Factories fed by overhead busway move their machines often, and each move needs a new three-phase supply without shutting the line down. Their fitters need a plug-in tap-off box with a rotary fuse switch. It hangs under an open-channel busway and feeds one machine. One fitter on a ladder must be able to fit and remove it by hand, without tools, while the busway is live.

The box must not go on, come off or open while it is switched on. Earth must connect first and part last. A slow hand must not draw out the switching, and OFF must always mean parted contacts. The site is indoors and dry. The maker builds switchgear by hand at benches; each mould may have one slide at most.

| Item | Target or limit |
|---|---|
| Volume | 3,000 a year |
| Supply | 230/400 V, 50 Hz, 32 A, three phases, neutral, earth |
| Fault, impulse | 25 kA prospective, 6 kV |
| Standards | IEC 61439-6, IEC 60947-3 |
| Fuse links | 14 × 51, IEC 60269-2 |
| Mass | 5 kg |
| Width; depth (without padlock or cable) | 220 mm; 330 mm |
| Reach below roof level, any handle position | 200 mm |
| Downward pull, even on one holding point | 200 N |
| Hand force | 60 N to switch, at 80 mm; 40 N to release |
| Forced handle | 4.5 N m |
| Protection, mounted and cabled | IP20 |
| Load cable | M25 entry, 6 mm² cores, M6 ring lugs |
| Padlock at OFF | 6 mm shackle |

Busway outlet, with heights above the box's roof when home and distances from the middle of the bar slots:

| Feature | Size |
|---|---|
| Four bar slots | 29 mm pitch, for blades 2 × 23 mm, 18.5 mm high |
| Front lip | edge 61 mm forward, top 12 mm high |
| Rear slot with 4 mm earth jaw | 64 to 78.8 mm back |
| Lip behind that slot | top 4.5 mm high |
| Second earth face | 96 mm right, 13 mm high |
| 6 mm locating pin | 33.5 mm right, 44.5 mm back |

Both lips' free edges face forward.

**Design reasoning**

### What the ladder and the live busway ask

The box weighs 4.25 kg, so it hangs with 4.25 × 9.81 = 42 N. The 200 N pull on a single holding point is what sizes the hooks. The drive is sized by the 4.5 N m of a forced handle, and the conductors by 32 A. The fitter works overhead, so mounting must be one push and release one pull.

### 1. The box goes straight up

A box could hook on at the rear and swing up. The rearmost blade would then stand only 35 mm from the pivot. With its 18.5 mm height just entering, the box would be tilted about 30 degrees and the blade tip would lean 18.5 × sin 30° = 9 mm. The blade is 2 mm thick, so it would jam or bend. I push the box straight up instead.

A 4 mm aluminium rail enters the rear slot first. It stands 20.5 mm above the roof and the blades 18.5 mm, so earth leads by 2 mm. That is too little for a box lifted by hand. Before any box meets a live busway, the rail must stand taller, so that it still leads at the steepest tilt at which the blades can enter; that tilt and the slot's depth must first be measured. A sprung earth shoe on the right makes the second earth contact. A 6.4 mm hole in the roof takes the outlet's pin, so the box can't slide along the busway.

### 2. One latch draws three holding points

Blades must not carry weight. A moulded catch takes the front lip, and two 4 mm steel hook bars take the lip behind the rear slot. All three point backwards and are tied to one slider, so one forward pull frees them. Each overlaps its lip by 4.2 mm when home.

- **Hook:** the lip's load acts 4.65 mm from the middle of a 4 × 4.5 mm shank. Bending is 200 × 4.65 / 13.5 = 69 MPa and tension 200 / 18 = 11 MPa, 80 MPa together. S355 steel, which yields at 355 MPa, carries this easily.
- **Springs:** two of about 1.12 N/mm are squeezed 10 mm when home and 15 mm when released. The pull rises from 22 to 34 N. The box's 42 N and about 45 N from the shoe's springs also press the hooks onto their lips, and the slider and bars up against the roof. Both faces rub, so at a friction coefficient of 0.2 that adds 2 × 0.2 × 87 = 35 N to the 32 N of spring as the hooks leave: 67 N, unless the fitter lifts the box.

### 3. The switch stands directly under the bars

A bought switch would need four leads from the blades, with eight more joints to heat and check. I build the switch at the busway's own 29 mm pitch, so each blade runs down and its tail is the line contact.

Five identical moulded housings make four closed chambers. They stack to 5 × 29 = 145 mm inside a case 203 mm deep, which leaves room in front for the interlock and behind for the drive. Fuses lie beside the switch and pull out sideways. They are dead at OFF.

### 4. Two breaks in each pole

A single break would leave one arc to do all the work. Each pole has a bridge of two beryllium copper leaves that joins the blade's tail to the load contact. At OFF its hub, of 13.5 mm radius, stands 6.5 mm from either contact, whose edges lie at 20 mm. Three steel plates at each break split the arc.

The leaves are riveted 1.2 mm apart and pinch 2 mm copper, so no plastic carries the contact pressure. Their arms give 2 × 8 × 0.8 = 12.8 mm², or 2.5 A/mm² at 32 A. The blade's tail has 32 mm², or 1 A/mm².

### 5. A spring throws the contacts

With direct drive, a hand that takes one second for the quarter turn moves a contact at 24 mm radius only 0.4 mm in each 10 ms half wave. The arc would linger. So the handle winds a crank over dead centre and a spring throws it up to 35 degrees ahead of the hand.

- The spring pulls 180 N at dead centre: 35 N wound in, plus 9.4 N/mm × 15.4 mm.
- The crank has 45 degrees free before it carries the contacts through their 80.
- If the spring breaks, the hand alone still turns the contacts 80 − 35 = 45 degrees towards OFF. That opens about 3.5 mm at the line contact; whether this gap withstands 6 kV is to be tested.

The spring's torque peaks near 1.75 N m. With an estimated 0.65 N m of friction, the hand needs 2.4 / 0.08 = 30 N.

### 6. One sector guards latch and pan

A die-cast sector turns with the handle. Its rim passes a gate in one hook bar, and the gate lines up only with the latch 1.7 to 3 mm forward of rest; a busway holds it at 2.5 mm. Off the busway the latch springs back to rest and the handle is barred, unless a hand holds the latch forward. At ON the latch can move only 0.5 mm, against 4.2 mm of overlap.

The sector's claw moves under a hook on the pan, so the pan stays shut at ON. With the pan off, a sprung pawl blocks the handle. A fitter can still hold that pawl aside on purpose, switch on and pull a fuse under load from live clips. Before release the pawl needs a guard that no hand can pass, and room for it beside the sector is still to be found. The model still has the 20.5 mm rail and lacks the pawl's guard.

### 7. A folded steel case

A moulded case would need a large tool for 3,000 a year and would not bond the earth points. I fold a 1.5 mm steel shell for top, front and rear, and a pan for floor and sides. There is no gasket and the corner reliefs stay open, which IP20 permits.

The estimated loss is 14 W. At about 9 W/m²K, the case's 0.16 m² sheds it with a rise of 14 / (0.16 × 9) = 10 K.

### Making

- **Shell, pan, brackets, slider:** laser and press brake, one thickness to a piece, holes clear of bends.
- **Hook bars, crank, rotor plate:** laser-cut flat.
- **Blades, contacts, leaves, clips:** stamped and silver plated, with rounded corners.
- **Housings, latch, sleeves, carriers, handle pieces:** injection moulded with draft. Only the latch needs a slide. The handle's cross holes are drilled in a jig.
- **Sector and earth shoe:** die-cast zinc; bore and threads cut afterwards.
- **Rail:** extruded angle, sawn, notched and nickel plated.
- **Shaft:** 8 mm bright bar, sawn and cross drilled.
- **Small pieces:** spring post and crank pin turned, springs coiled, touch shield die-cut.
- **Bought:** fuse and neutral links, gland, lugs, studs, nuts, screws, grooved pins, PTFE sleeving.

### Assembly

1. Lay the shell on its top. Fit studs and nuts, then rail and blade guide.
2. Add latch and earth shoe from outside, slider and springs from inside, then earth leads, bezel and gland.
3. Build the switch on its shaft from the rear: crank, rotor plate, rear bracket, then pole by pole, each housing shutting the one behind. Close it with the front bracket.
4. Add drive pin, sector and toggle spring.
5. Lay in the pawl and hook bars, lower the switch in, set it to the rail and tighten four nuts.
6. Fit load lugs, handle, shield, fuses and pan.
7. Test interlocks, earth continuity and insulation on a dummy busway.

### Check against the brief

| Target | Verdict |
|---|---|
| 3,000 a year | to be tested: the switch has many small pieces and sets the bench time |
| 32 A supply; 25 kA; 6 kV; both standards | to be tested, box and busway together |
| 14 × 51 links | met: 52.5 mm of room for 51 mm |
| Mass 5 kg | met: 4.25 kg; hooks, snap drive and interlocks make it heavy for its rating |
| Width 220 mm | met: 199 mm over screw heads |
| Depth 330 mm | met: 293 mm, gland to swung-out padlock hasp |
| Reach 200 mm | met: 173 mm, handle at ON |
| 200 N on one point | to be tested: 80 MPa in a hook; catch and roof need a pull test |
| 60 N to switch | to be tested: 30 N calculated |
| 40 N to release | not met by calculation: about 67 N with the box hanging; softer latch and shoe springs are needed, then a test |
| Forced 4.5 N m | to be tested: 66 MPa in the shaft at its cross hole; the acetal bush and plastic sleeves, which take the same torque if contacts weld, must still be calculated |
| IP20 | to be tested with a test finger |
| M25 entry, M6 lugs | met with lugs angled 90 degrees, as drawn: 25.3 mm hole, M6 studs; a straight lug leaves its core no room to turn out, so the buyer must be asked which kind the fitters use |
| 6 mm padlock | met: 6.6 mm slot |
| Earth first, last to part | not met: 2 mm lead with the box level, but a tilt of 1 degree uses it up at the front blade; to be tested once the lead is longer |
| Not fitted, removed or opened at ON | not met with the pan off, where a hand can free the handle; the rest to be tested on the dummy busway |
| Fast switching; OFF means parted | to be tested, also without the spring |
| Fitted by hand, without tools; outlet fit | to be tested on the dummy busway |
| One slide a mould | met: one in the latch's mould, none in the others |

design.py (build123d, millimetres) builds the pieces and their assembly, and ends with product, the parts list, where each made piece names the folder of its shop programs. Its other words: bodies: what moves as one, the first standing still; joins: how the copies of a body hold; joints: a tree, each at 0 in the pose drawn; after: joints that move first; stops: copies that meet at the end of a range; followers: pushed along until they touch; springs: their two ends; cables: drawn only; order: each copy with the way it comes from, and how far; show: about six seconds of the product at work; stands: false if it is held, hung or bolted down; mounted: what a wall, door or bench holds; pushed: stays until it is moved on; bends: pressed aside as the other moves; part_of: the larger machine; yearly: how many are made in a year; spec: the ratings, loads, sizes and flows of such a product; tools: tool points with their payload; harnesses: wires and cables with their ends, holds and runs, cut to length. Part 1 of 2:

FILE: design.py
"""Plug-in busway tap-off box, 32 A, three phases and neutral, with a rotary fuse switch."""
from math import atan2, cos, degrees, hypot, radians, sin, tan

from build123d import *


CUT, COMMON = Mode.SUBTRACT, Mode.INTERSECT
SIDES = (-1, 1)
M4_CLINCH, M5_CLINCH, RIVET_HOLE, LUG, WASHER_T = 5.4, 6.4, 4.1, 0.8, 1.6

# Case
WIDTH, DEPTH, HEIGHT, SHEET = 190, 206, 108, 1.5
SIDE, END, CEILING = WIDTH / 2, DEPTH / 2, HEIGHT - SHEET
FOOT_H, FOOT_Y = 3, 87.5
CASE_SCREWS = [(s * (END - 11.5), z) for s in SIDES for z in (20, HEIGHT - 20)]
RETURN, TOP_FLANGE, PAN_GAP = 19, 10, 0.3
GLAND_AT, GLAND_HOLE = (62, 72), 25.3  # M25 x 1.5 to IEC 62444
EARTH_AT, PAN_EARTH_AT = (62, -44), (78, -55)

# Blades and their guide
BLADE_X, BLADE_W, BLADE_TOP, BLADE_BEVEL = -41, 23, 126.5, 0.5
PITCH, COPPER = 29, 2
POLES = [(k - 1.5) * PITCH + COPPER / 2 for k in range(4)]
WINDOW_W, WINDOW_L, GUIDE_ROOF = 43, 112, HEIGHT - 3
GUIDE_RIM = HEIGHT - 9.5
KEY_HOLES = [(BLADE_X + s * 33.5, 45.5) for s in SIDES]

# Rear rail, latch and hooks. The box goes straight up into the busway's outlet. The rail, its leading earth blade, enters a slot with a sprung
# earth jaw, and a pin of the outlet enters the open key hole. The latch's feelers and the rail's front face then clasp the busway between them,
# and the box hangs by the catch on the busway's front lip and by two steel hooks on the rear lip of that slot. The latch draws all three back.
RAIL_X, RAIL_Y, RAIL_L, RAIL_H = -10.5, 65, 156, 20.5
RAIL_T, RAIL_FOOT, RAIL_FOOT_T, RAIL_R = 4, 20, 2, 0.8
RAIL_SECTION = [(0, 0), (RAIL_FOOT, 0), (RAIL_FOOT, RAIL_FOOT_T), (RAIL_T, RAIL_FOOT_T), (RAIL_T, RAIL_H), (0, RAIL_H)]
LATCH_FRONT, HOOK_BACK, HOOK_NOSE = -89, -77.5, -60
HOOK_H, THROAT_H = 22.5, 16
LATCH_PLATE = [(-0.1, 2.1), (HOOK_BACK + 4.5, 2.9)]  # tapered for the mould's slide
FIXING_X, RAIL_SCREW_Y, LATCH_SCREW_Y = 60, 75, -70.5
SEATED, LATCH_TRAVEL = 2.5, 7.5  # the latch as the busway holds it, and pulled free; off the busway it springs in to 0
CATCH, CATCH_Z, CATCH_L, FEELER_L, LATCH_BOSS, RIB_PITCH, RIB_BAYS = 4.2, 12, 135, 105, 8, 15, 10
BARS_X, BAR_T, BAR_Z, BAR_NOTCH = (-14, 37.5), 4, (98.5, CEILING - 0.5), (-68, -58.5)
SHANK_Y, SHANK_W, BARB_Z = RAIL_Y + RAIL_T + LATCH_TRAVEL + 1, 4.5, (HEIGHT + 4.5, HEIGHT + 13.5)
BARB_TIP, WAY_END, WAY_W = SHANK_Y + SHANK_W + CATCH + 0.3, RAIL_T + 0.1, BAR_T + 2
SLIDER_Z, PRONG_X, PRONG_Z, PRONG_ROOT = CEILING - 0.4, 75, 95.7, -78

# Sprung earth shoe
SHOE_X, SHOE_Z = 55, 113
SHOE_W, SHOE_L, SHOE_H, RIDGE_R, RIDGE_L = 23, 121, 5.5, 10, 75
SHOE_POST_Y, SHOE_SEAT, SHOE_TRAVEL = 26, 4, 2

# Handle: x along the grip, z out from the front wall
SHAFT_X, SHAFT_Z, THROW = -16.5, 48, 90
BEZEL_R, BEZEL_H, HUB_R, HUB_Z = 35, 17, 31, 17.3
FACE_Z, GRIP_L, SCOOP_AXIS = 38.5, 113, (30, 130, 0)
HASP_W, HASP_START, HASP_HEAD, HASP_END = 6, -6, 44.5, 54
GRIP_EDGE = [(13, -27), (22, -22.6), (31, -17.6), (HASP_HEAD, -14.5), (65, -15.6), (85, -16.5), (GRIP_L - 5, -16.3)]
GRIP_BACK = [(HUB_R + 1, HUB_Z), (HASP_END, 25.5), (80, 28.5), (GRIP_L + 20, 29.5)]
CORE_PITCH, CORE_WIDTHS = 17.5, (24.5, 26.5, 26)
NECK_ROOM = [(x, s * y) for s in SIDES for x, y in [(8, 27), (22, 20), (31, 15), (HASP_HEAD - 2.5, 11.5)][::-s]]
HUB_FLOOR, FLOOR_L, CAP_SEAT = 19.8, 54, 27.5
SPIGOT, SPIGOT_END, KEEPER_Z, KEEPER_HOLE, JOURNAL_END = 18, -16, -8, 4.2, 3
PIVOT, HASP_LIFT, HASP_SPRING_X, HASP_SEATS = (-2, 30.5), 20, -11, (18.7, 28)
BEZEL_SCREWS = [(s * 22, s * 14) for s in SIDES]
CAP_SCREWS = [(9, s * 9) for s in SIDES]

# Switch poles, in the front view about the shaft
HALF, TOP, FIN, WALL = 40, 50, 66, 2.5
FLOOR, STACK, RODS = (5, 7.5), 2.5 * PITCH, [(-35, -35), (35, 45)]
KNIFE_R, KNIFE_W = 20, 12
LINE_LAP, LOAD_LAP, HORN = 4, 3, 5  # a bridge climbs its two knives in turn, and leaves each at a horn in the mouth of its chute
LEAF_R, LEAF_HUB, LEAF_TIP, WING = 28, 27, 18, 30
LEAF_T, SPACER_T, BRIDGE_RIVETS = 0.8, 1.2, [(0, s * 10.5) for s in SIDES]
BRIDGE, BRIDGE_FLOAT, SLEEVE_GAP = 2 * LEAF_T + SPACER_T, 0.5, 5.2
SLEEVE_D, DOG_D, DOG_FLATS, DOG_L = 17, 14.4, 12, 12
SPLITTER_R, SPLITTER_T, SPLITTER_PITCH = (24, 37), 1, 4.5
CHUTES = [Rot(Z=a) for a in (32, 212)]
SPLITTERS = [chute * Pos(Y=k * SPLITTER_PITCH) for chute in CHUTES for k in (-1, 0, 1)]

# Brackets and snap drive. The handle winds the crank over dead centre; the spring then throws it up to LEAD ahead of the hand,
# and only in the last SWING of its throw does the crank carry the contacts along. Without the spring, the hand still opens them by SWING - LEAD.
PLATE, CAM_T, EARS_X, EAR_Y, EAR_W, ROD_L = 2, 3, (-22, 41), 92.5, 14, 165
LEAD, SWING, WIND = 35, 80, 70
CRANK_R, CRANK_T, ANCHOR = 30, 4, 42
CRANK_Y = STACK + PLATE + CRANK_T + 0.5
CRANK_PIN = (CRANK_R * sin(radians(WIND)), -CRANK_R * cos(radians(WIND)))
POST_D, POST_STEM, GROOVE_D, GROOVE_W, TOGGLE_Y = 10, 7, 7, 2.6, 93
POST, CRANK_POST = (TOGGLE_Y - STACK - PLATE, PLATE + 1), (TOGGLE_Y - CRANK_Y - CRANK_T, 2 * CRANK_T)  # seat to groove, and length of stem
POST_HEAD, BUSH_D, BUSH_Y = 3.5, 16, POLES[-1] + PITCH - SLEEVE_GAP / 2
BUSH_FLANGE, BUSH_GAP = STACK - BUSH_Y - 0.2, 0.7  # the gap to the crank lets the stack of sleeves grow in warmth and damp
SHAFT, SHAFT_L, SHAFT_REAR, PIN, THREAD_L = 8, 184, CRANK_Y + CRANK_T + 1.5, 3, 10.5
DRIVE_PIN_L, DRIVE_PIN_Y = 22, POLES[0] - PITCH + SLEEVE_GAP / 2 - DOG_L - PIN / 2 - 0.3

# Interlocks with latch and pan
SECTOR_Y, SECTOR_R, STOP_R, GATE_R, GATE_GAPS = DRIVE_PIN_Y - 1, 46, 52, 40, (0.8, 0.5)
SECTOR_HUB, SECTOR_BORE, HEXAGON, KEEPER_R = (-3.5, END - SHEET + SECTOR_Y - 0.3), SHAFT + 0.1, 12, 18.5
KEEPER_AT, CLAW_R = END + SECTOR_Y + KEEPER_Z, (32, 39)
PAN_HOOK_W, PAN_HOOK_H, TETHER_EYE = 18, 18.5, (-4.5, 14)
PAWL_X, PAWL_T, PAWL_STUD, PAWL_SET = SHAFT_X - STOP_R - 3, 0.8, 8, 7  # the pawl is bent PAWL_SET degrees further than it sits
PAN_HOOKS = [*((x, SECTOR_Y - CAM_T - 2.5) for x in (SHAFT_X, PAWL_X + SHEET / 2)), (66, -80.5)]

# Fuse bays for 14 x 51 links to IEC 60269-2, and load terminals with angled M6 lugs
FUSE_D, FUSE_L, FUSE_ROOM, CLIP_SPAN = 14.3, 51, 52.5, 37.5
SEAT, FUSE_LIFT, FUSE_BACK = 45, 10.5, 9
FUSE_MID = WALL - HALF + FUSE_ROOM / 2
CLIPS = [FUSE_MID + s * CLIP_SPAN / 2 for s in SIDES]
CLIP_T, CLIP_W = 0.6, 12
LINK_W, LINK_ENDS, TERMINAL, PALM, BARREL = 20, (1, 33), 25, 1.5, 11
SHIELD_SCREW, SHIELD_T, TETHER_Z, CARRIER_GRIP = (85, -5), 1, -14, 22

# Springs (wire, outside diameter, active coils, free length, fitted length)
TOGGLE_WIRE, TOGGLE_SPAN = 2.4, hypot(CRANK_PIN[0], ANCHOR - CRANK_PIN[1])
TOGGLE_SPRING = (TOGGLE_WIRE, 15, 18, 66, TOGGLE_SPAN + GROOVE_D + TOGGLE_WIRE)
TOGGLE_TENSION = 35  # newtons wound into the closed coils
LATCH_SPRING = (0.8, 8, 10, 31, END - SHEET + PRONG_ROOT)
SHOE_SPRING = (1, 11, 2.5, 12.5, SHOE_Z + SHOE_SEAT - HEIGHT)
HASP_SPRING = (0.65, 5.5, 5, 11.5, HASP_SEATS[1] - HASP_SEATS[0])


def rect(x0, y0, x1, y1):
    return [(x0, y0), (x1, y0), (x1, y1), (x0, y1)]


def centred(x, y, w, h):
    return rect(x - w / 2, y - h / 2, x + w / 2, y + h / 2)


def mirrored(half):
    return [*half, *((-x, y) for x, y in reversed(half))]


def raised(sketch, z0, z1, draft=0, mode=Mode.ADD, on=Plane.XY, blend=0):
    """Extrudes a sketch from z0 to z1, narrowing by the draft, its far edges rounded by the blend."""
    solid = Solid.extrude_taper(sketch.face(), (0, 0, abs(z1 - z0)), draft) if draft else Solid.extrude(sketch.face(), (0, 0, abs(z1 - z0)))
    if blend:
        solid = solid.fillet(blend, solid.edges().group_by(Axis.Z)[-1])
    add(on.offset(z0) * (solid if z1 > z0 else solid.mirror(Plane.XY)), mode=mode)


def pad(points, z0, z1, r=0, **how):
    """A boss or pocket with this outline and corner radius."""
    with BuildSketch() as s:
        Polygon(*points)
        if r:
            fillet(s.vertices(), r)
    raised(s.sketch, z0, z1, **how)


def pegs(places, d, z0, z1, **how):
    """Round bosses or holes."""
    for place in places:
        with BuildSketch() as s, Locations(place):
            Circle(d / 2)
        raised(s.sketch, z0, z1, **how)


def folded(points, t, z0, z1, on, radii=None):
    """Sheet to the left of these points; the inside radii are one thickness unless given."""
    line = [Vector(point) for point in points]
    normals = [Vector(0, 0, 1).cross(b - a).normalized() for a, b in zip(line, line[1:])]
    turns = list(zip(normals[:1] + normals, normals + normals[-1:]))
    other = [point + (a + b) * t / (1 + a.dot(b)) for point, (a, b) in zip(line, turns)]
    with BuildSketch() as s:
        Polygon(*line, *reversed(other))
        for k, r in enumerate(radii or [t] * (len(line) - 2), 1):
            left = turns[k][0].cross(turns[k][1]).Z > 0
            for corner, outside in ((line[k], left), (other[k], not left)):
                fillet(s.vertices().sort_by_distance(corner)[0], r + t * outside)
    raised(s.sketch, z0, z1, on=on)


def turned(points):
    with BuildSketch(Plane.XZ) as s:
        Polygon(*points)
    revolve(s.sketch, Axis.Z)


def tapped(places, z, depth):
    """Blind M4 holes upward from z."""
    pegs(places, 4, z, z + depth, mode=CUT)
    pegs(places, 3.3, z, z + depth + 2.5, mode=CUT)


def dog(play, d=DOG_D):
    """The four flats by which a sleeve drives its contacts."""
    with BuildSketch() as s:
        Circle((d + play) / 2)
        Rectangle(DOG_FLATS + play, DOG_FLATS + play, mode=COMMON)
    return s.sketch


def hexagon(flats, z0, z1, **how):
    with BuildSketch() as s:
        RegularPolygon(flats / 2, 6, major_radius=False)
    raised(s.sketch, z0, z1, **how)


def make_shell():
    bend = 2 * SHEET + 0.3
    with BuildPart() as p:
        folded(mirrored([(END, 0), (END, HEIGHT)]), SHEET, bend - SIDE, SIDE - bend, Plane.YZ)
        with BuildPart():
            folded(mirrored([(SIDE, HEIGHT - TOP_FLANGE), (SIDE, HEIGHT)]), SHEET, bend - END, END - bend, Plane.XZ)
            pad(mirrored([(END - RETURN - 1, HEIGHT - TOP_FLANGE), (END - bend, HEIGHT - bend), (END - bend, HEIGHT)]), -SIDE, SIDE, mode=COMMON, on=Plane.YZ)
        with BuildPart():  # return flanges, mitred against those of the top
            folded(mirrored([(SIDE, END - RETURN), (SIDE, END)]), SHEET, 0, HEIGHT - bend - 0.4, Plane.XY)
            pad([(END, 0), (END, HEIGHT - bend - 0.4), (END - bend, HEIGHT - bend - 0.4), (END - RETURN, HEIGHT - TOP_FLANGE - 0.4), (END - RETURN, 12), (FOOT_Y, 8), (FOOT_Y, 0)], -SIDE, SIDE, mode=COMMON, on=Plane.YZ)
            mirror(about=Plane.XZ)
        pegs(CASE_SCREWS, M5_CLINCH, -SIDE, SIDE, mode=CUT, on=Plane.YZ)
        pegs([(SHAFT_X, SHAFT_Z)], SPIGOT + 1.5, 0, END, mode=CUT, on=Plane.XZ)
        pegs([(SHAFT_X + x, SHAFT_Z + z) for x, z in BEZEL_SCREWS], 4.3, 0, END, mode=CUT, on=Plane.XZ)
        pegs([GLAND_AT], GLAND_HOLE, -END, 0, mode=CUT, on=Plane.XZ)
        pegs([(s * SHIELD_SCREW[0], SHAFT_Z + SHIELD_SCREW[1]) for s in SIDES], 10, 0, SIDE, mode=CUT, on=Plane.YZ)  # for the screwdriver
        with BuildSketch(Plane.XY.offset(HEIGHT)):
            with Locations((BLADE_X, 0)):
                RectangleRounded(WINDOW_W, WINDOW_L, 1)
            with Locations(KEY_HOLES):
                Circle(M5_CLINCH / 2)
            with Locations((RAIL_X, LATCH_SCREW_Y - LATCH_TRAVEL / 2)), GridLocations(2 * FIXING_X, 0, 2, 1):
                RectangleRounded(LATCH_BOSS + 1, LATCH_BOSS + LATCH_TRAVEL, 3)
            with Locations((RAIL_X, RAIL_SCREW_Y)), GridLocations(2 * FIXING_X, 0, 2, 1):
                Circle(2.75)
            with Locations((SHOE_X, 0)), GridLocations(0, 2 * SHOE_POST_Y, 1, 2):
                Circle(4)
            with Locations([(x, (RAIL_Y + RAIL_T + BARB_TIP + 1) / 2) for x in BARS_X]):
                RectangleRounded(BAR_T + 1, BARB_TIP - RAIL_Y - RAIL_T, 0.5)
            with Locations(EARTH_AT):
                Circle(3)
        extrude(amount=-SHEET, mode=CUT)
    return p.part


def make_pan():
    side, end, top = SIDE + PAN_GAP + SHEET, END - SHEET - 0.3, HEIGHT - 2
    with BuildPart() as p:
        folded(mirrored([(-side, top), (-side, FOOT_H)]), SHEET, SHEET - FOOT_Y, FOOT_Y - SHEET, Plane.XZ)
        pad(centred(0, 0, WIDTH - 13, 2 * end - 1.4), FOOT_H, FOOT_H + SHEET, r=1.5)  # floor
        with BuildSketch(Plane.YZ.offset(side - SHEET), Plane.YZ.offset(-side)) as s:
            Polygon(*rect(-end, 0, end, top))
            fillet(s.vertices(), 5)
            Polygon(*rect(-FOOT_Y, 0, FOOT_Y, FOOT_H + 3 * SHEET), mode=CUT)
        extrude(amount=SHEET)
        pegs(CASE_SCREWS, 6.4, -side, side, mode=CUT, on=Plane.YZ)
        pegs([PAN_EARTH_AT], 6, FOOT_H, FOOT_H + SHEET, mode=CUT)
    return p.part


def make_pan_hook():  # spot welded to the floor: one takes the sector's claw, one holds the pawl aside, one takes the tether
    with BuildPart() as p:
        folded([(-SHEET / 2, PAN_HOOK_H), (-SHEET / 2, 0), (PAN_HOOK_W, 0)], SHEET, -PAN_HOOK_W / 2, PAN_HOOK_W / 2, Plane.XZ)
        pad(rect(0, -2, PAN_HOOK_W, SHAFT_Z - CLAW_R[0] + 1 - FOOT_H - SHEET), -SHEET, 4, r=1, mode=CUT, on=Plane.YZ)
        pegs([TETHER_EYE], 3, -SHEET, SHEET, mode=CUT, on=Plane.YZ)
    return p.part


def make_pan_pawl():  # with the pan off, its shoulder springs over the sector's arm and keeps the switch OFF
    edge, waist, nose, shoulder, knee = -EAR_Y - 6.5, SECTOR_Y - CAM_T - 1.3, SECTOR_Y + 2, SHAFT_Z + 2.5, FOOT_H + PAN_HOOK_H - 1
    with BuildPart() as p:
        folded([(-16, knee - 15), (0, knee), (0, CEILING - PAWL_T), (2 * PAWL_STUD, CEILING - PAWL_T)], PAWL_T, -nose, -edge, Plane.XZ, [4 * PAWL_T] * 2)
        pad([(edge, 0), (waist, 0), (waist, shoulder), (nose, shoulder), (nose, shoulder + 8), (waist, shoulder + 30), (waist, HEIGHT), (edge, HEIGHT)], -20, 20, r=0.8, mode=COMMON, on=Plane.YZ)
        pegs([(PAWL_STUD, -EAR_Y)], 4.3, CEILING - PAWL_T, CEILING, mode=CUT)
    return p.part


def make_rear_rail():
    with BuildPart() as p:
        pad(RAIL_SECTION, -RAIL_L / 2, RAIL_L / 2, r=RAIL_R, on=Plane.YZ)
        with BuildSketch(), Locations([(x - RAIL_X, WAY_END + RAIL_FOOT / 2) for x in BARS_X]):  # ways for the hooks
            SlotOverall(RAIL_FOOT, WAY_W, rotation=90)
        extrude(amount=RAIL_FOOT_T + 1, mode=CUT)
        pegs([(s * FIXING_X, RAIL_SCREW_Y - RAIL_Y) for s in SIDES], 5.5, 0, RAIL_FOOT_T, mode=CUT)
    return p.part


def make_latch():
    half, rim, dip, web = RAIL_L / 2, 20, 9, HOOK_BACK + 2.8
    feeler, tip = HOOK_NOSE + SEATED, HOOK_NOSE + SEATED + CATCH
    screws = [(s * FIXING_X, LATCH_SCREW_Y) for s in SIDES]
    with BuildPart() as p:
        with BuildSketch(Plane.YZ) as s:  # finger rim, hook and plate
            Polygon((LATCH_FRONT - 1, 0), (0, 0), *LATCH_PLATE, (HOOK_BACK + 4.5, THROAT_H - 0.2), (HOOK_NOSE, THROAT_H), (HOOK_NOSE - 0.2, HOOK_H), (HOOK_BACK + 0.1, HOOK_H), (HOOK_BACK, rim), (LATCH_FRONT - 1, rim))
            fillet(s.vertices().filter_by_position(Axis.X, HOOK_BACK + 4, HOOK_BACK + 5), 4)
            fillet(s.vertices().group_by(Axis.Y)[-1], 0.6)
        extrude(amount=half, both=True)
        pad(rect(-half, LATCH_FRONT, half, 10), 0, HOOK_H + 1, r=4, draft=1, mode=COMMON)
        pad([(web, THROAT_H + 1), (web, CATCH_Z - 0.2), (tip, CATCH_Z + 0.05), (tip, CATCH_Z + 1.2), (HOOK_NOSE - 0.8, HOOK_H - 0.4)], -CATCH_L / 2, CATCH_L / 2, on=Plane.YZ)  # catch with its lead-in
        pad([(web, CATCH_Z + 1), (web, CATCH_Z - 4.5), (feeler, CATCH_Z - 3), (feeler, CATCH_Z + 1)], -FEELER_L / 2, FEELER_L / 2, on=Plane.YZ)  # feelers
        pad(mirrored([(47, dip), (68, rim + 1)]), -HOOK_BACK + 4, -LATCH_FRONT, mode=CUT, on=Plane.XZ)
        pad(rect(3 - half, LATCH_FRONT + 3, half - 3, HOOK_BACK), rim, WALL, r=1.2, draft=1, blend=0.7, mode=CUT)
        pad(rect(-1.8, LATCH_FRONT + 2, 1.8, HOOK_BACK + 1), 1, dip, draft=1)
        for k in range(RIB_BAYS):  # the hook is cored out between ribs
            pad(centred((k + 0.5 - RIB_BAYS / 2) * RIB_PITCH, 11.2, RIB_PITCH - 2.4, 16.8), -HOOK_NOSE - LATCH_TRAVEL, -web, r=1, draft=0.7, blend=0.5, mode=CUT, on=Plane.XZ)
        for x, y in screws:
            pad(centred(x, 7, LATCH_BOSS, 12), -web + 1, -y - LATCH_BOSS / 2, r=1, draft=1, on=Plane.XZ)
        pegs(screws, LATCH_BOSS, 0, SLIDER_Z - HEIGHT)
        pegs(screws, 3.3, SLIDER_Z - HEIGHT, 10, draft=0.5, mode=CUT)
        for y in POLES[:2]:
            for width, length in ((33, 5), (BLADE_W + 3, LATCH_TRAVEL)):
                pad(centred(BLADE_X - RAIL_X, y + length / 2, width, COPPER + length + 1.5), 0, 3, r=0.5, draft=1, mode=CUT)
        pad(centred(SHOE_X - RAIL_X, LATCH_TRAVEL / 2 - SHOE_POST_Y, 13, 13 + LATCH_TRAVEL), 0, 3, r=4, draft=1, mode=CUT)
    return p.part


def make_slider():  # holds the latch down and draws the hook bars
    side, under, tip = PRONG_X + CAM_T / 2, SLIDER_Z - CAM_T, SHEET - END + LATCH_TRAVEL + 1
    with BuildPart() as p:
        folded(mirrored([(side, PRONG_Z - 5), (side, SLIDER_Z)]), CAM_T, -BAR_NOTCH[1], -PRONG_ROOT, Plane.XZ, [1.5 * CAM_T] * 2)
        for x in EARS_X:
            pad(centred(SHAFT_X + x - RAIL_X, -STACK, EAR_W + 2, 2 * LATCH_TRAVEL + 1), under, SLIDER_Z, r=1, mode=CUT)
        for x in BARS_X:
            pad(centred(x - RAIL_X, PRONG_ROOT, BAR_T + 0.4, 2 * (BAR_NOTCH[0] - PRONG_ROOT)), under, SLIDER_Z, mode=CUT)
        for s in SIDES:  # prongs that carry the springs
            pad(rect(tip, PRONG_Z - 2.5, LATCH_SCREW_Y, PRONG_Z + 2.5), s * side, s * (side - CAM_T), r=1.5, on=Plane.YZ)
        pegs([(s * FIXING_X, LATCH_SCREW_Y) for s in SIDES], 4.2, under, SLIDER_Z, mode=CUT)
    return p.part


def make_hook_bar():  # the gate in its nose lets the sector pass only while the latch stands at SEATED
    (low, top), teeth, back = BAR_Z, SHAFT_Z + GATE_R, SHANK_Y + SHANK_W
    gate = (SECTOR_Y + SEATED - CAM_T - GATE_GAPS[0], SECTOR_Y + SEATED + GATE_GAPS[1])
    with BuildPart() as p:
        pad([(gate[0] - 5, top), (gate[0] - 5, teeth), (gate[1] + 5, teeth), (gate[1] + 5, low), (END - 5, low), (END - 5, top), (back, top), (back, BARB_Z[0]),
             (BARB_TIP, BARB_Z[0]), (BARB_TIP, BARB_Z[0] + 0.8), (back - SEATED, BARB_Z[1]), (SHANK_Y, BARB_Z[1]), (SHANK_Y, top)], 0, BAR_T, r=0.3)
        pad(rect(gate[0], teeth - 1, gate[1], SHAFT_Z + SECTOR_R + 1), 0, BAR_T, r=0.8, mode=CUT)
        pad(rect(BAR_NOTCH[0] - 0.15, SLIDER_Z - CAM_T - 0.2, BAR_NOTCH[1] + 0.15, top), 0, BAR_T, mode=CUT)
    return p.part


def make_earth_shoe():
    posts = [(0, s * SHOE_POST_Y) for s in SIDES]
    with BuildPart() as p:
        pad(centred(0, 0, SHOE_W, SHOE_L), 0, SHOE_H, r=5, draft=2)
        fillet(p.edges().group_by(Axis.Z)[-1], 0.8)
        with BuildPart() as ridge:
            pegs([(0, 0)], 2 * RIDGE_R, -RIDGE_L, RIDGE_L, on=Plane.XZ)
            pad(centred(0, 0, SHOE_W, RIDGE_L), SHOE_SEAT, RIDGE_R + 1, draft=5, mode=COMMON)
            fillet(ridge.edges().filter_by(GeomType.ELLIPSE), 0.6)
        pad(centred(0, 0, SHOE_W - 4, SHOE_L - 4), 0, SHOE_SEAT, r=3, draft=3, blend=0.6, mode=CUT)
        pad(centred(0, 0, 10, 38), SHOE_SEAT, 7, r=2, draft=10, blend=0.6, mode=CUT)
        for post in posts:
            pegs([post], 7.7, SHOE_SEAT, CEILING - SHOE_Z, draft=1)
            fillet(p.edges(Select.LAST).group_by(Axis.Z)[-1], 0.5)
        tapped(posts, CEILING - SHOE_Z, THREAD_L)
    return p.part


def make_blade_guide():
    low, roof = GUIDE_RIM, GUIDE_ROOF
    x, y = KEY_HOLES[0][0] - BLADE_X, KEY_HOLES[0][1]
    with BuildPart() as p:
        pad(centred(0, 0, WINDOW_W + 4, WINDOW_L + 4), low, CEILING, r=2, draft=1)
        pad(centred(0, 0, WINDOW_W - 1, WINDOW_L - 1), CEILING, HEIGHT, r=1, draft=1)
        pad(rect(x - 6, y - 6, 0, y + 6), low, low + WALL, r=5, draft=1)  # fixing ear
        pegs([(x, y)], 9.5, low, CEILING - 2, draft=1)
        pegs([(x, y)], 5.6, low, CEILING, draft=1, mode=CUT)
        pad(centred(0, 0, WINDOW_W - 2, WINDOW_L - 2), low, roof, r=1, draft=1, blend=0.6, mode=CUT)
        for y in POLES:  # a sleeve and a creepage groove round each blade
            pad(centred(0, y, BLADE_W + 12, 14), roof, roof - 2, r=3, draft=1)
            pad(centred(0, y, BLADE_W + 8, 10), HEIGHT, roof, r=2, draft=1, mode=CUT)
            for z in (low, HEIGHT - 0.5):
                pad(centred(0, y, BLADE_W + 4, 6), roof, z, r=1, draft=1)
            pad(centred(0, y, BLADE_W + 0.6, COPPER + 0.6), low, HEIGHT, draft=0.7, mode=CUT)
    return p.part


def make_blade():
    x = BLADE_X - SHAFT_X
    left, right, top = x - BLADE_W / 2, x + BLADE_W / 2, BLADE_TOP - SHAFT_Z
    with BuildPart() as p:  # its tail is the switch's line contact
        pad([(left, top), (left, -LINE_LAP - HORN), (-LEAF_R, -LINE_LAP - HORN), (-KNIFE_R, -LINE_LAP), (-KNIFE_R, 32), (right, 40), (right, top)], 0, COPPER, r=1)
        for edge in (left, right):
            pad(centred(edge, TOP - WALL / 2, 6, WALL + 0.2), 0, COPPER, r=0.5, mode=CUT)
        for z, s in ((0, 1), (COPPER, -1)):  # lead-in
            pad([(top, z), (top, z + s * BLADE_BEVEL), (top - 1, z)], left, right, mode=CUT, on=Plane.YZ)
    return p.part


def make_pole_housing():  # a barrier with half a chamber on either side
    inner, roof, stop = HALF - WALL, TOP - 15, FUSE_MID + FUSE_ROOM / 2
    rooms = [[(-inner, roof), (-inner, -30.5), (-30.5, -30.5), (-30.5, -inner), (inner, -inner), (inner, roof)], [(10, roof + 2), (inner + 0.5, roof + 2), (inner + 0.5, 40.5), (30.5, 40.5), (30.5, TOP - WALL), (10, TOP - WALL)],
             rect(-inner, roof + 2, 8, TOP - WALL), rect(HALF, -inner, FIN + 2, stop), rect(HALF, stop + WALL, FIN + 2, TOP - WALL)]
    joint, mid, track = PITCH - COPPER, PITCH - COPPER / 2 - FUSE_BACK, BRIDGE / 2 + BRIDGE_FLOAT
    with BuildPart() as p:
        for z0, z1 in zip(FLOOR, (0, PITCH)):
            pad(rect(-HALF, -HALF, FIN, TOP), FLOOR[0], z1, r=1.5, draft=0.6)
            for room in rooms:
                pad(room, z1, z0, r=1.5, draft=0.6, blend=0.7, mode=CUT)
            for s in SIDES:  # ribs that steady the two knives
                pad(rect(s * (KNIFE_R - 3), -s * 12.5, s * (HALF - 1), -s * 10), z0, z1, r=0.8, draft=0.6)
            pegs(RODS, 5.7, z1, FLOOR[0], draft=0.5, mode=CUT)
        for z0, z1 in zip(FLOOR, (track - COPPER / 2, PITCH - COPPER / 2 - track)):  # rings that keep the bridge in line with its knives
            pegs([(0, 0)], LEAF_HUB + 2.5, z0, z1, draft=0.6)
            pegs([(0, 0)], LEAF_HUB - 1.3, z1, z0, draft=0.6, mode=CUT)
        pegs([(0, 0)], SLEEVE_D + 0.3, *FLOOR, mode=CUT)
        for chute in CHUTES:
            pad(rect(SPLITTER_R[0] - 2, -7, SPLITTER_R[1] + 2, 7), FLOOR[1], FLOOR[1] + 6, r=1, draft=1, on=Plane(chute))
        for place in SPLITTERS:
            pad(rect(SPLITTER_R[0] - 0.15, -0.63, SPLITTER_R[1] + 0.15, 0.63), FLOOR[1] + 6, FLOOR[1], draft=0.6, mode=CUT, on=Plane(place))
        pad(rect(HALF - 1, CLIPS[0] - 1.2, SEAT - COPPER, CLIPS[0] + 1.2), FLOOR[1], mid - 4, draft=0.6)  # backs the lower clip
        for y in LINK_ENDS:  # pillars that hold the link's corners
            pad(rect(HALF - 1, y - 2, SEAT - 0.3, y + 2), FLOOR[1], PITCH, draft=0.6)
            pad(rect(HALF - 1, y - 2, SEAT + 2, y + 2), FLOOR[1], mid - 7, draft=0.6)
        pad(rect(SEAT - COPPER - 0.25, LINK_ENDS[0] - 0.3, SEAT + 0.25, LINK_ENDS[1] + 0.3), PITCH, mid - LINK_W / 2, draft=0.55, mode=CUT)
        x = BLADE_X - SHAFT_X
        seats = [centred(x, TOP, BLADE_W - 5.7, 8), centred(x, roof + 1, BLADE_W + 0.3, 6), rect(x - BLADE_W / 2 - 0.15, 8, 0.15 - KNIFE_R, 14),
                 centred(KNIFE_R + KNIFE_W / 2, -11, KNIFE_W + 0.3, 6), centred(HALF - 1, CLIPS[0], 6, KNIFE_W + 0.3)]
        vents = [centred(-HALF, -22, 8, 6), centred(24, roof + 1, 6, 6)]  # to the empty side of the case, and into a shut room walled off from the blade
        for notch in seats + vents:
            pad(notch, joint, PITCH, mode=CUT)
    return p.part


def make_sleeve():
    body = PITCH - SLEEVE_GAP
    with BuildPart() as p:
        pegs([(0, 0)], SLEEVE_D, 0, body, draft=0.5)
        raised(dog(0), body, body + DOG_L, 0.5)
        raised(dog(0), 0, DOG_L - SLEEVE_GAP, 0.5, CUT)
        pegs([(0, 0)], SHAFT + 0.85, 0, body + DOG_L, draft=0.5, mode=CUT)
    return p.part


def make_bush():  # bears the shaft and joins the rotor plate to the sleeves
    journal, end, nose = STACK + PLATE - BUSH_Y, CRANK_Y - BUSH_Y - BUSH_GAP, SLEEVE_GAP - DOG_L + 0.3
    with BuildPart() as p:
        raised(dog(-0.1), 0, nose, 0.5)
        pegs([(0, 0)], BUSH_D + 4, 0, BUSH_FLANGE)
        pegs([(0, 0)], BUSH_D, 0, journal, draft=0.5)
        raised(dog(-0.1, BUSH_D), journal, end, 0.5)
        pegs([(0, 0)], SHAFT + 0.45, nose, end, draft=0.5, mode=CUT)
    return p.part


def make_leaf():
    flat, wing = 5.2, 3.2
    with BuildPart() as p:
        with BuildSketch() as s:
            Circle(LEAF_HUB / 2)
            Rectangle(2 * LEAF_R, 8)
            fillet(s.vertices().filter_by_position(Axis.X, -LEAF_HUB / 2, LEAF_HUB / 2), 2)
        extrude(amount=LEAF_T)
        for s in SIDES:  # flared tips ride onto the knives
            folded(mirrored([(-flat - wing * cos(radians(WING)), wing * sin(radians(WING))), (-flat, 0)]), LEAF_T, s * LEAF_TIP, s * LEAF_R, Plane.YZ, [2 * LEAF_T] * 2)
        raised(dog(0.15), 0, LEAF_T, mode=CUT)
        pegs(BRIDGE_RIVETS, 2.1, 0, LEAF_T, mode=CUT)
    return p.part


def make_spacer():  # thinner than the knives, so that the leaves pinch them
    with BuildPart() as p:
        pegs([(0, 0)], LEAF_HUB, 0, SPACER_T)
        raised(dog(0.15), 0, SPACER_T, mode=CUT)
        pegs(BRIDGE_RIVETS, 2.1, 0, SPACER_T, mode=CUT)
    return p.part


def make_splitter():
    (r0, r1), mid = SPLITTER_R, PITCH - COPPER / 2
    top, notch = PITCH + FLOOR[0] - 0.3, 4.2
    with BuildPart() as p:
        pad([(r0, FLOOR[1]), (r1, FLOOR[1]), (r1, top), (r0, top), (r0, mid + notch), (LEAF_R + 2, mid + notch), (r1 - 3, mid), (LEAF_R + 2, mid - notch), (r0, mid - notch)], 0, SPLITTER_T, r=0.6)
    return p.part


def make_load_contact():
    foot = CLIPS[0] - KNIFE_W / 2
    with BuildPart() as p:
        pad([(KNIFE_R, foot), (KNIFE_R + KNIFE_W, foot), (KNIFE_R + KNIFE_W, LOAD_LAP + HORN), (LEAF_R, LOAD_LAP + HORN), (KNIFE_R, LOAD_LAP)], 0, COPPER, r=1)
        folded([(SEAT, -FUSE_BACK - 5.5), (SEAT, COPPER), (KNIFE_R + 2, COPPER)], COPPER, -CLIPS[0] - KNIFE_W / 2, KNIFE_W / 2 - CLIPS[0], Plane.XZ)
        pegs([(CLIPS[0], COPPER / 2 - FUSE_BACK)], RIVET_HOLE, SEAT - COPPER, SEAT, mode=CUT, on=Plane.YZ)
    return p.part


def make_link():
    with BuildPart() as p:
        pad(rect(-LINK_W / 2, LINK_ENDS[0], LINK_W / 2, LINK_ENDS[1]), -COPPER, 0, r=1)
        pegs([(0, CLIPS[1])], RIVET_HOLE, -COPPER, 0, mode=CUT)
        pegs([(0, TERMINAL)], 6, -COPPER, 0, mode=CUT)
    return p.part


def make_fuse_clip():
    r, pinch, lean, wrap, flare = FUSE_D / 2 + CLIP_T, 0.35, radians(12), radians(17), radians(30)
    reach = r / cos((lean + wrap) / 2)
    belly = (reach * cos((wrap - lean) / 2) - pinch, FUSE_LIFT + reach * sin((wrap - lean) / 2))
    throat = (belly[0] - 3.5 * sin(wrap), belly[1] + 3.5 * cos(wrap))
    jaw = [(throat[0] + 3 * sin(flare), throat[1] + 3 * cos(flare)), throat, belly, (belly[0] - belly[1] * tan(lean), 0)]
    radii = [3 * CLIP_T, FUSE_D / 2, 3 * CLIP_T]
    with BuildPart() as p:
        folded(mirrored(jaw)[::-1], CLIP_T, -CLIP_W / 2, CLIP_W / 2, Plane.XZ, radii + radii[::-1])
        pegs([(0, 0)], RIVET_HOLE, 0, CLIP_T, mode=CUT)
    return p.part


def make_fuse_carrier():  # shuts the bay and pulls the link, which snaps into its eye from the side
    face, bore = FIN - SEAT - FUSE_LIFT, FUSE_D - 0.4
    with BuildPart() as p:
        for s in SIDES:
            pegs([(0, 0)], bore + 2 * WALL, 0, s * 9, draft=0.6)
            pad(rect(face - WALL, FLOOR[0] + FUSE_BACK + 0.4 - PITCH, face, PITCH - COPPER / 2 - FUSE_BACK - FLOOR[1] - 0.4), 0, s * FUSE_L / 2, r=0.8, draft=0.55)
            pad(rect(face - WALL - 1, -WALL / 2, CARRIER_GRIP - 1, WALL / 2), 0, s * 8, draft=0.6)
            pad(centred(CARRIER_GRIP - WALL / 2, 0, WALL, 12), 0, s * 11, r=1, draft=0.6)
            pegs([(0, 0)], bore, s * 9, 0, draft=0.6, mode=CUT)
            pad(mirrored([(bore / 2 + 0.5, -10), (bore / 2 - 0.45, -4), (bore / 2 - 0.45, 0)]), s * 9, 0, draft=0.6, mode=CUT)
    return p.part


def make_bracket(s):  # front (-1) or rear (1) end plate of the switch, about the shaft
    y, top = s * STACK, CEILING - SHAFT_Z
    through = dict(z0=-y, z1=-y - s * PLATE, on=Plane.XZ)
    with BuildPart() as p:
        pad(rect(-HALF - 1, -HALF - 1, FIN - 3 * PLATE, top - 3 * PLATE), r=1.5, **through)
        pad(centred(BARS_X[0] - SHAFT_X, top - 7, 16, 6), r=1, **through)
        for x in BARS_X:  # guides for the hook bars
            pad(centred(x - SHAFT_X, top, BAR_T + 0.6, 2 * (CEILING - BAR_Z[0])), r=0.25, mode=CUT, **through)
        for x in EARS_X:
            folded([(s * (EAR_Y + 5.5), top), (y, top), (y, HALF)][::s], PLATE, x - EAR_W / 2, x + EAR_W / 2, Plane.YZ, [1.5 * PLATE])
            pad(centred(x, s * EAR_Y, 4.5, 5.5), top - PLATE, top, r=2.2, mode=CUT)  # blades and sector are set to the rear rail by these slots
        folded([(HALF, y), (FIN, y), (FIN, s * (SHIELD_SCREW[0] + 7))][::s], PLATE, SHIELD_SCREW[1] - 14, SHIELD_SCREW[1] + 14, Plane.XY, [1.5 * PLATE])
        pegs([(s * SHIELD_SCREW[0], SHIELD_SCREW[1])], M4_CLINCH, FIN - PLATE, FIN, mode=CUT, on=Plane.YZ)
        pegs(RODS, 4.3, mode=CUT, **through)
        pegs([(0, 0)], (BUSH_D if s > 0 else DOG_D) + 0.2, mode=CUT, **through)
        if s > 0:
            pegs([(0, ANCHOR)], POST_STEM + 0.2, mode=CUT, **through)
        else:
            pegs([(-SHIELD_SCREW[0], TETHER_Z)], 3, FIN - PLATE, FIN, mode=CUT, on=Plane.YZ)
    return p.part


def make_front_bracket():
    return make_bracket(-1)


def make_rear_bracket():
    return make_bracket(1)


def make_shield():  # shuts the terminal bays; the load's cores run straight out through its slots
    (y, z), leg, sill = SHIELD_SCREW, STACK - FLOOR[0], FUSE_MID + FUSE_ROOM / 2
    with BuildPart() as p:
        pad(mirrored([(leg, sill), (leg, z - 6), (y + 7, z - 6), (y + 7, z + 14), (STACK + 3, sill), (STACK + 3, TOP - 1)]), 0, SHIELD_T, r=3)
        pegs([(s * y, z) for s in SIDES], 4.5, 0, SHIELD_T, mode=CUT)
        for pole in POLES:
            pad(centred(pole + FUSE_BACK, TOP, 7, 2 * (TOP - TERMINAL - BARREL) + 7), 0, SHIELD_T, r=3, mode=CUT)
    return p.part


def make_shaft():
    with BuildPart() as p:
        pegs([(0, 0)], SHAFT, 0, SHAFT_L)
        pegs([(0, SHAFT_REAR - DRIVE_PIN_Y)], PIN, -SHAFT, SHAFT, mode=CUT, on=Plane.YZ)
    return p.part


def sector_casting():  # its rim runs in the hook bar's gate between two stops, and its claw under the pan's hook
    (rear, nose), (left, right) = SECTOR_HUB, (BARS_X[0] - SHAFT_X + s * BAR_T / 2 for s in SIDES)
    reach, flank, half = DRIVE_PIN_L / 2 + 0.5, PIN / 2 + 0.1, radians(LEAD / 2)
    fan = [(-flank / tan(half), flank), Vector(reach, -flank).rotate(Axis.Z, -LEAD), (reach, -reach * tan(half)), (reach, flank)]
    with BuildPart() as p:
        with BuildSketch() as s:
            with BuildSketch():
                Circle(CLAW_R[1])
                Circle(CLAW_R[0], mode=CUT)
                Polygon(*rect(3.5, -STOP_R, STOP_R, 14), mode=COMMON)
            with BuildSketch():
                Circle(SECTOR_R)
                Polygon(*rect(-STOP_R, -8, 14, STOP_R), mode=COMMON)
            Circle(CLAW_R[0] - 9)
            for arm in (rect(0, 3, CLAW_R[0] + 1, 14), rect(-STOP_R, -8, 0, left), rect(right, 0, 14, STOP_R)):
                Polygon(*arm)
            Polygon(*rect(left - 1, GATE_R - 1.5, right, STOP_R), mode=CUT)
            fillet(s.vertices(), 0.8)
        extrude(amount=CAM_T)
        draft(p.faces().filter_by_position(Axis.Z, 1, CAM_T - 1), Plane.XY, 1.5)
        pegs([(0, 0)], 29, 0, rear, draft=2)
        pegs([(0, 0)], SPIGOT + 8, CAM_T, nose, draft=1)
        pad(rect(-4.5, -KEEPER_R, 4.5, 0), CAM_T, nose - 1, r=0.8, draft=0.8)
        pegs([(0, 0)], SPIGOT + 3.5, nose, CAM_T, draft=1.5, mode=CUT)
        hexagon(HEXAGON, CAM_T, nose, draft=0.8)
        pegs([(0, 0)], DOG_D + 1.5, rear, -2, draft=3, mode=CUT)
        for turn in (0, 180):  # the drive pin's lost motion
            pad(fan, rear, 1.3, r=0.4, draft=2, mode=CUT, on=Plane(Rot(Z=turn)))
    return p.part


def make_sector():
    with BuildPart() as p:
        add(sector_casting())
        pegs([(0, 0)], SECTOR_BORE, *SECTOR_HUB, mode=CUT)
        pegs([(0, KEEPER_AT)], 4, SPIGOT / 2, KEEPER_R, mode=CUT, on=Plane.XZ)
    return p.part


def make_rotor_plate():  # the crank pin drives it by the ends of one notch; those of the other stop it on the spring post
    lash = THROW + LEAD - SWING
    with BuildPart() as p:
        with BuildSketch() as s:
            Circle(ANCHOR + 3.5)
            Polygon((0, 0), *(Vector(0, 2 * ANCHOR).rotate(Axis.Z, a) for a in (-32, SWING / 2, SWING + 32)), mode=COMMON)
            Circle(CRANK_R + 3)
            for r, start, arc, d in ((CRANK_R, WIND - 90 - lash, lash, POST_STEM + 0.7), (ANCHOR, 90, SWING, POST_D)):
                with BuildSketch(mode=CUT):
                    Polygon(*(Vector(x, y).rotate(Axis.Z, a) for x, y, a in ((r / 2, -d / 2, start), (2 * r, -d / 2, start), (2 * r, d / 2, start + arc), (r / 2, d / 2, start + arc))))
                    Circle(r - d / 2 - 2.5, mode=CUT)
            fillet(s.vertices(), 1)
        extrude(amount=CRANK_T)
        raised(dog(0.1, BUSH_D), 0, CRANK_T, mode=CUT, on=Plane(Rot(Z=SWING)))
    return p.part


def make_crank():  # TIG welded to shaft and pin from behind
    with BuildPart() as p:
        with BuildSketch():
            SlotCenterPoint((CRANK_PIN[0] / 2, CRANK_PIN[1] / 2), CRANK_PIN, 18)
        extrude(amount=CRANK_T)
        pegs([(0, 0)], SHAFT + 0.2, 0, CRANK_T, mode=CUT)
        pegs([CRANK_PIN], POST_STEM + 0.2, 0, CRANK_T, mode=CUT)
    return p.part


def make_post(groove, stem):  # spring post and crank pin
    with BuildPart() as p:
        pegs([(0, 0)], POST_D, 0, groove + POST_HEAD)
        chamfer(p.edges().sort_by(Axis.Z)[-1], 1)
        pegs([(0, 0)], POST_D, groove - GROOVE_W / 2, groove + GROOVE_W / 2, mode=CUT)
        pegs([(0, 0)], GROOVE_D, 0, groove + POST_HEAD)
        pegs([(0, 0)], POST_STEM, 0, -stem)
    return p.part


def make_bezel():
    bore, roof, lip = SPIGOT / 2 + 0.1, BEZEL_H - WALL, (HUB_R + 0.3, BEZEL_H)
    with BuildPart() as p:
        with BuildSketch(Plane.XZ):
            with BuildLine():
                RadiusArc(lip, (BEZEL_R, 0), 50)
                Polyline(lip, (bore + 0.15, BEZEL_H), (bore, JOURNAL_END), (bore + 2, JOURNAL_END), (bore + 2.3, roof), (HUB_R - 1.3, roof))  # journal
                RadiusArc((HUB_R - 1.3, roof), (BEZEL_R - WALL, 0), 50 - WALL)
                Line((BEZEL_R - WALL, 0), (BEZEL_R, 0))
            make_face()
        revolve(axis=Axis.Z)
        pegs(BEZEL_SCREWS, 8, roof, 0, draft=0.6)
        pegs(BEZEL_SCREWS, 3.3, 0, roof - 1, draft=0.5, mode=CUT)
        pad(rect(-28.7, -2.8, -14.4, 2.8), roof, BEZEL_H, mode=CUT)  # takes the hasp's nose at OFF
    return p.part


def handle_form(wall=0):
    """The pistol handle's outside, or its hub's hollow so far within."""
    crown, rim = (15, FACE_Z - wall), (26 - wall, FACE_Z - 5 - 0.5 * wall)
    scoop = [(29, HUB_Z + 0.9 - wall), (16.5 - 0.7 * wall, 25 - 0.7 * wall), (10 - wall, FACE_Z + 1)]  # a land at the rim
    with BuildPart() as p:
        with BuildSketch(Plane.XZ):  # domed hub
            with BuildLine():
                Polyline(crown, (0, FACE_Z - wall), (0, HUB_Z), (HUB_R - wall, HUB_Z), rim)
                RadiusArc(crown, rim, 18)
            make_face()
        revolve(axis=Axis.Z)
        if wall:
            pad(NECK_ROOM, HUB_Z, FACE_Z - wall, r=1, draft=2)
        else:
            with BuildPart() as grip:
                with BuildSketch() as plan:
                    with BuildLine():
                        corner = Spline(*GRIP_EDGE) @ 1
                        mirror(about=Plane.XZ)
                        ThreePointArc(corner, (GRIP_L, 0), (corner.X, -corner.Y))
                        Polyline((GRIP_EDGE[0][0], -GRIP_EDGE[0][1]), (3, 3), (3, -3), GRIP_EDGE[0])
                    make_face()
                    fillet(plan.vertices().filter_by_position(Axis.X, 100, GRIP_L - 4), 4.5)
                raised(plan.sketch, HUB_Z, FACE_Z, 2)
                fillet(grip.edges().group_by(Axis.Z)[-1].filter_by_position(Axis.X, 25, GRIP_L), 2.5)
        with BuildSketch(Plane.YZ.offset(SCOOP_AXIS[0])):  # a finger scoop on either side
            with BuildLine():
                ThreePointArc(*scoop)
                Polyline(scoop[0], (29, FACE_Z + 1), scoop[2])
            make_face()
        mirror(revolve(axis=Axis(SCOOP_AXIS, (0, 0, 1)), mode=CUT), Plane.XZ, mode=CUT)
    return p.part


def cap_seam(gap):
    """The seam between cap and grip, seen from the side."""
    return [(13 + gap, HUB_Z), (13.1 + gap, HUB_Z + 1 - gap), (37.5 + gap, 24.5 - gap), (HASP_HEAD - 0.4 + gap, FACE_Z - 4 - gap), (HASP_HEAD - 0.6 + gap, FACE_Z + 4)]


def handle_moulding():
    with BuildPart() as p:
        add(handle_form())
        pad([*cap_seam(0.3), (-40, FACE_Z), (-40, HUB_Z)], -40, 40, mode=CUT, on=Plane.XZ)
        pad([(HUB_R, FACE_Z - 4.5), (HASP_END + 0.2, FACE_Z - 4.5), (HASP_END + 0.3, FACE_Z), (HUB_R, FACE_Z)], -20, 20, mode=CUT, on=Plane.XZ)
        with BuildPart(mode=CUT):  # room for the hasp
            pad(NECK_ROOM, FACE_Z, HUB_Z, r=1, draft=0.6)
            pad([(-40, 0), (-40, HUB_FLOOR), *((x, z + WALL) for x, z in GRIP_BACK), (GRIP_L, 0)], -40, 40, mode=CUT, on=Plane.XZ)
        with BuildSketch() as floor:  # under the cap
            Circle(HUB_R - 3)
            Rectangle(FLOOR_L, 32, mode=COMMON)
        raised(floor.sketch, HUB_Z, HUB_FLOOR)
        for s in SIDES:  # ribs that tie the grip to the spigot
            pad(centred(HASP_HEAD / 2, s * 3.8, HASP_HEAD - 1, 3), HUB_FLOOR, 30, draft=0.6)
        pad([*GRIP_BACK, (GRIP_L + 20, HUB_Z)], -20, 20, mode=CUT, on=Plane.XZ)
        for k, width in enumerate(CORE_WIDTHS):  # the grip is cored from behind
            pad(centred(HASP_END + 11 + k * CORE_PITCH, 0, CORE_PITCH - 1.5, width), 22, FACE_Z - WALL, r=2, draft=1, blend=0.8, mode=CUT)
        pad(rect(HASP_HEAD, -11.5, HASP_END + 8, 11.5), 20, FACE_Z - 7.5, r=3, draft=1, mode=CUT)
        pegs([(0, 0)], SPIGOT, HUB_Z, SPIGOT_END, draft=0.5)
        hexagon(HEXAGON + 0.12, SPIGOT_END, -1, draft=0.8, mode=CUT)
        pegs([(0, 0)], HEXAGON - 1.5, -1, HUB_Z, draft=0.5, mode=CUT)
        for s in SIDES:
            pad(centred(PIVOT[0], s * 4.1, 8, 3.8), HUB_FLOOR, PIVOT[1] + 3.6, r=1, draft=0.6)
        pad(rect(-HUB_R, -2.4, -14.6, 2.4), HUB_Z, HUB_FLOOR, mode=CUT)
        pegs([(HASP_SPRING_X, 0)], HASP_SPRING[1] + 0.3, HASP_SEATS[0], HUB_FLOOR, mode=CUT)
        pegs(CAP_SCREWS, 9.2, HUB_FLOOR, CAP_SEAT, draft=1)
        pegs(CAP_SCREWS, 6.2, HUB_Z, CAP_SEAT - 2, draft=1, mode=CUT)
        pegs(CAP_SCREWS, 3.2, CAP_SEAT - 2, CAP_SEAT, mode=CUT)
    return p.part


def make_handle():
    with BuildPart() as p:  # holes for the hasp pin and for the screw that keeps the handle captive
        add(handle_moulding())
        pegs([PIVOT], PIN - 0.05, -7, 7, mode=CUT, on=Plane.XZ)
        pegs([(0, KEEPER_Z)], KEEPER_HOLE, 0, SPIGOT, mode=CUT, on=Plane.XZ)
    return p.part


def make_cap():
    with BuildPart() as p:
        add(handle_form())
        pad([*cap_seam(0), (-40, FACE_Z), (-40, HUB_Z)], -40, 40, mode=COMMON, on=Plane.XZ)
        with BuildPart(mode=CUT):  # hollow with two screw bosses
            add(handle_form(2))
            pegs(CAP_SCREWS, 6.2, FACE_Z, CAP_SEAT, draft=0.6, mode=CUT)
        pegs(CAP_SCREWS, 2.4, CAP_SEAT, FACE_Z - 2, draft=0.5, mode=CUT)
        pad(rect(HASP_START - 2.7, -HASP_W / 2 - 0.3, HASP_END, HASP_W / 2 + 0.3), FACE_Z, HUB_Z, draft=1, mode=CUT)
    return p.part


def make_hasp():
    top, under, web, seat = FACE_Z - 0.3, FACE_Z - 2.8, PIVOT[1] - 6, HASP_SEATS[1]
    tab = ((HASP_HEAD + HASP_END) / 2, (top + under) / 2, HASP_END - HASP_HEAD, top - under)
    with BuildPart() as p:
        pad(rect(HASP_START, -HASP_W / 2, HASP_END, HASP_W / 2), under, top)
        for s in SIDES:  # finger tab
            pad(centred(*tab), s * HASP_W / 2, s * 13.5, draft=0.6, on=Plane.XZ)
        fillet(p.edges().filter_by(lambda e: abs(e.center().Y) > 13 and e.center().Z > top - 0.5), 1.8)
        pad([(HASP_START + 0.5, top - 1), (HASP_START + 0.5, seat + 5), (-22.7, seat + 4), (-27.7, HUB_Z + 0.8), (-20.4, HUB_Z + 0.8), (-16.6, seat), (-7, seat), (-5, web),
             (14, web), (15, HUB_FLOOR), (19, HUB_FLOOR), (20, web), (32, web), (HASP_HEAD - 4, web + 2), (HASP_HEAD - 4, top - 1)], -2, 2, r=0.5, on=Plane.XZ)  # nose, heel, foot and web
        pegs([(HASP_SPRING_X, 0)], 3, seat, seat - 1.5, draft=10)
        pegs([PIVOT], PIN + 0.2, -2, 2, mode=CUT, on=Plane.XZ)
        pad(centred(32, PIVOT[1] + 1, 11, 6.6), -2, 2, r=3.2, mode=CUT, on=Plane.XZ)  # for a 6 mm shackle
    return p.part

def make_spring(wire, outer, coils, free, fitted):
    hook = (outer - 2 * wire) * (free < fitted)
    with BuildPart() as p:
        turned(rect(outer / 2 - wire, hook, outer / 2, fitted - hook))
        if hook:
            r = (outer - wire) / 2
            with Locations((0, 0, r), (0, 0, fitted - r)):
                Torus(r, wire / 2, rotation=(90, 0, 0))
            pad(centred(0, 0, 2 * outer, 2 * outer), 0, fitted, mode=COMMON)
    return p.part


# Bought parts
def make_screw(d, length, head, high, key=0):
    with BuildPart() as p:
        turned([(0, -length), (d / 2, -length), (d / 2, 0), (head / 2, 0), (head / 2, high), (0, high)])
        fillet(p.edges().filter_by(GeomType.CIRCLE).sort_by(Axis.Z)[-1], high * 0.6)
        if key:
            hexagon(key, high / 3, high, mode=CUT)
        else:
            for size in ((d, d / 4), (d / 4, d)):
                pad(centred(0, 0, *size), high / 3, high, mode=CUT)
    return p.part


def make_button_screw():
    with BuildPart() as p:
        with BuildSketch(Plane.XZ):
            with BuildLine():
                Polyline((2, 2.8), (0, 2.8), (0, -8), (2.5, -8), (2.5, 0), (5.9, 0), (5.9, 0.9), (4.6, 0.9))
                RadiusArc((2, 2.8), (4.6, 0.9), 5)
            make_face()
        revolve(axis=Axis.Z)
        hexagon(3, 0.7, 2.8, mode=CUT)
    return p.part


def make_socket_screw():
    with BuildPart() as p:
        turned([(0, -12), (2, -12), (2, 0), (3.5, 0), (3.5, 4), (0, 4)])
        hexagon(3, 1.8, 4, mode=CUT)
    return p.part


def make_nut(d, flats, high, insert=0):
    with BuildPart() as p:
        hexagon(flats, 0, high)
        pegs([(0, 0)], flats - 0.5, 0, high + insert)
        pegs([(0, 0)], d, 0, high + insert, mode=CUT)
    return p.part


def make_round(*steps, bore=0):
    """Washers, pins, studs, clinch nuts and fuse links: (diameter, from, to) for each step."""
    with BuildPart() as p:
        for d, z0, z1 in steps:
            turned(rect(bore / 2, z0, d / 2, z1))
    return p.part


def make_rivet(d, grip):
    head = [(0, 0.6 * d), (0.55 * d, 0.425 * d), (0.875 * d, 0), (d / 2, 0)]
    with BuildPart() as p:
        turned([*head, *((r, -grip - z) for r, z in reversed(head))])
    return p.part


def make_lug():
    with BuildPart() as p:
        pad(rect(-5.5, -6, 5.5, BARREL + 3), 0, PALM, r=4)
        pegs([(0, BARREL)], 5.5, 0, 14)
        pegs([(0, BARREL)], 3.5, 5, 14, mode=CUT)
        pegs([(0, 0)], 6.4, 0, PALM, mode=CUT)
    return p.part


def make_gland():
    with BuildPart() as p:
        turned([(0, -9), (12.5, -9), (12.5, 10), (14, 10), (14, 25), (11, 30), (0, 30)])
        for z0, z1 in ((0, 5), (10, 21)):
            hexagon(29, z0, z1)
        pegs([(0, 0)], 17, -9, 30, mode=CUT)
    return p.part


def front(x, y, z):
    """A place given about the shaft, its z axis toward the front."""
    return Pos(SHAFT_X + x, y, SHAFT_Z + z) * Rot(X=90)


def right(x, y, z):
    """The same, its z axis toward the right."""
    return Pos(SHAFT_X + x, y, SHAFT_Z + z) * Plane.YZ.location


FLIP = Rot(X=180)
HANDLE = front(0, -END, 0)
TOGGLE = front(0, TOGGLE_Y, ANCHOR) * Rot(Z=degrees(atan2(CRANK_PIN[0], ANCHOR - CRANK_PIN[1]))) * Rot(X=90)
FUSES = [(SHAFT_X + SEAT + FUSE_LIFT, y + FUSE_BACK, SHAFT_Z + FUSE_MID) for y in POLES]

if __name__ == "__main__":
    housing, sleeve, leaf, spacer, splitter = make_pole_housing(), make_sleeve(), make_leaf(), make_spacer(), make_splitter()
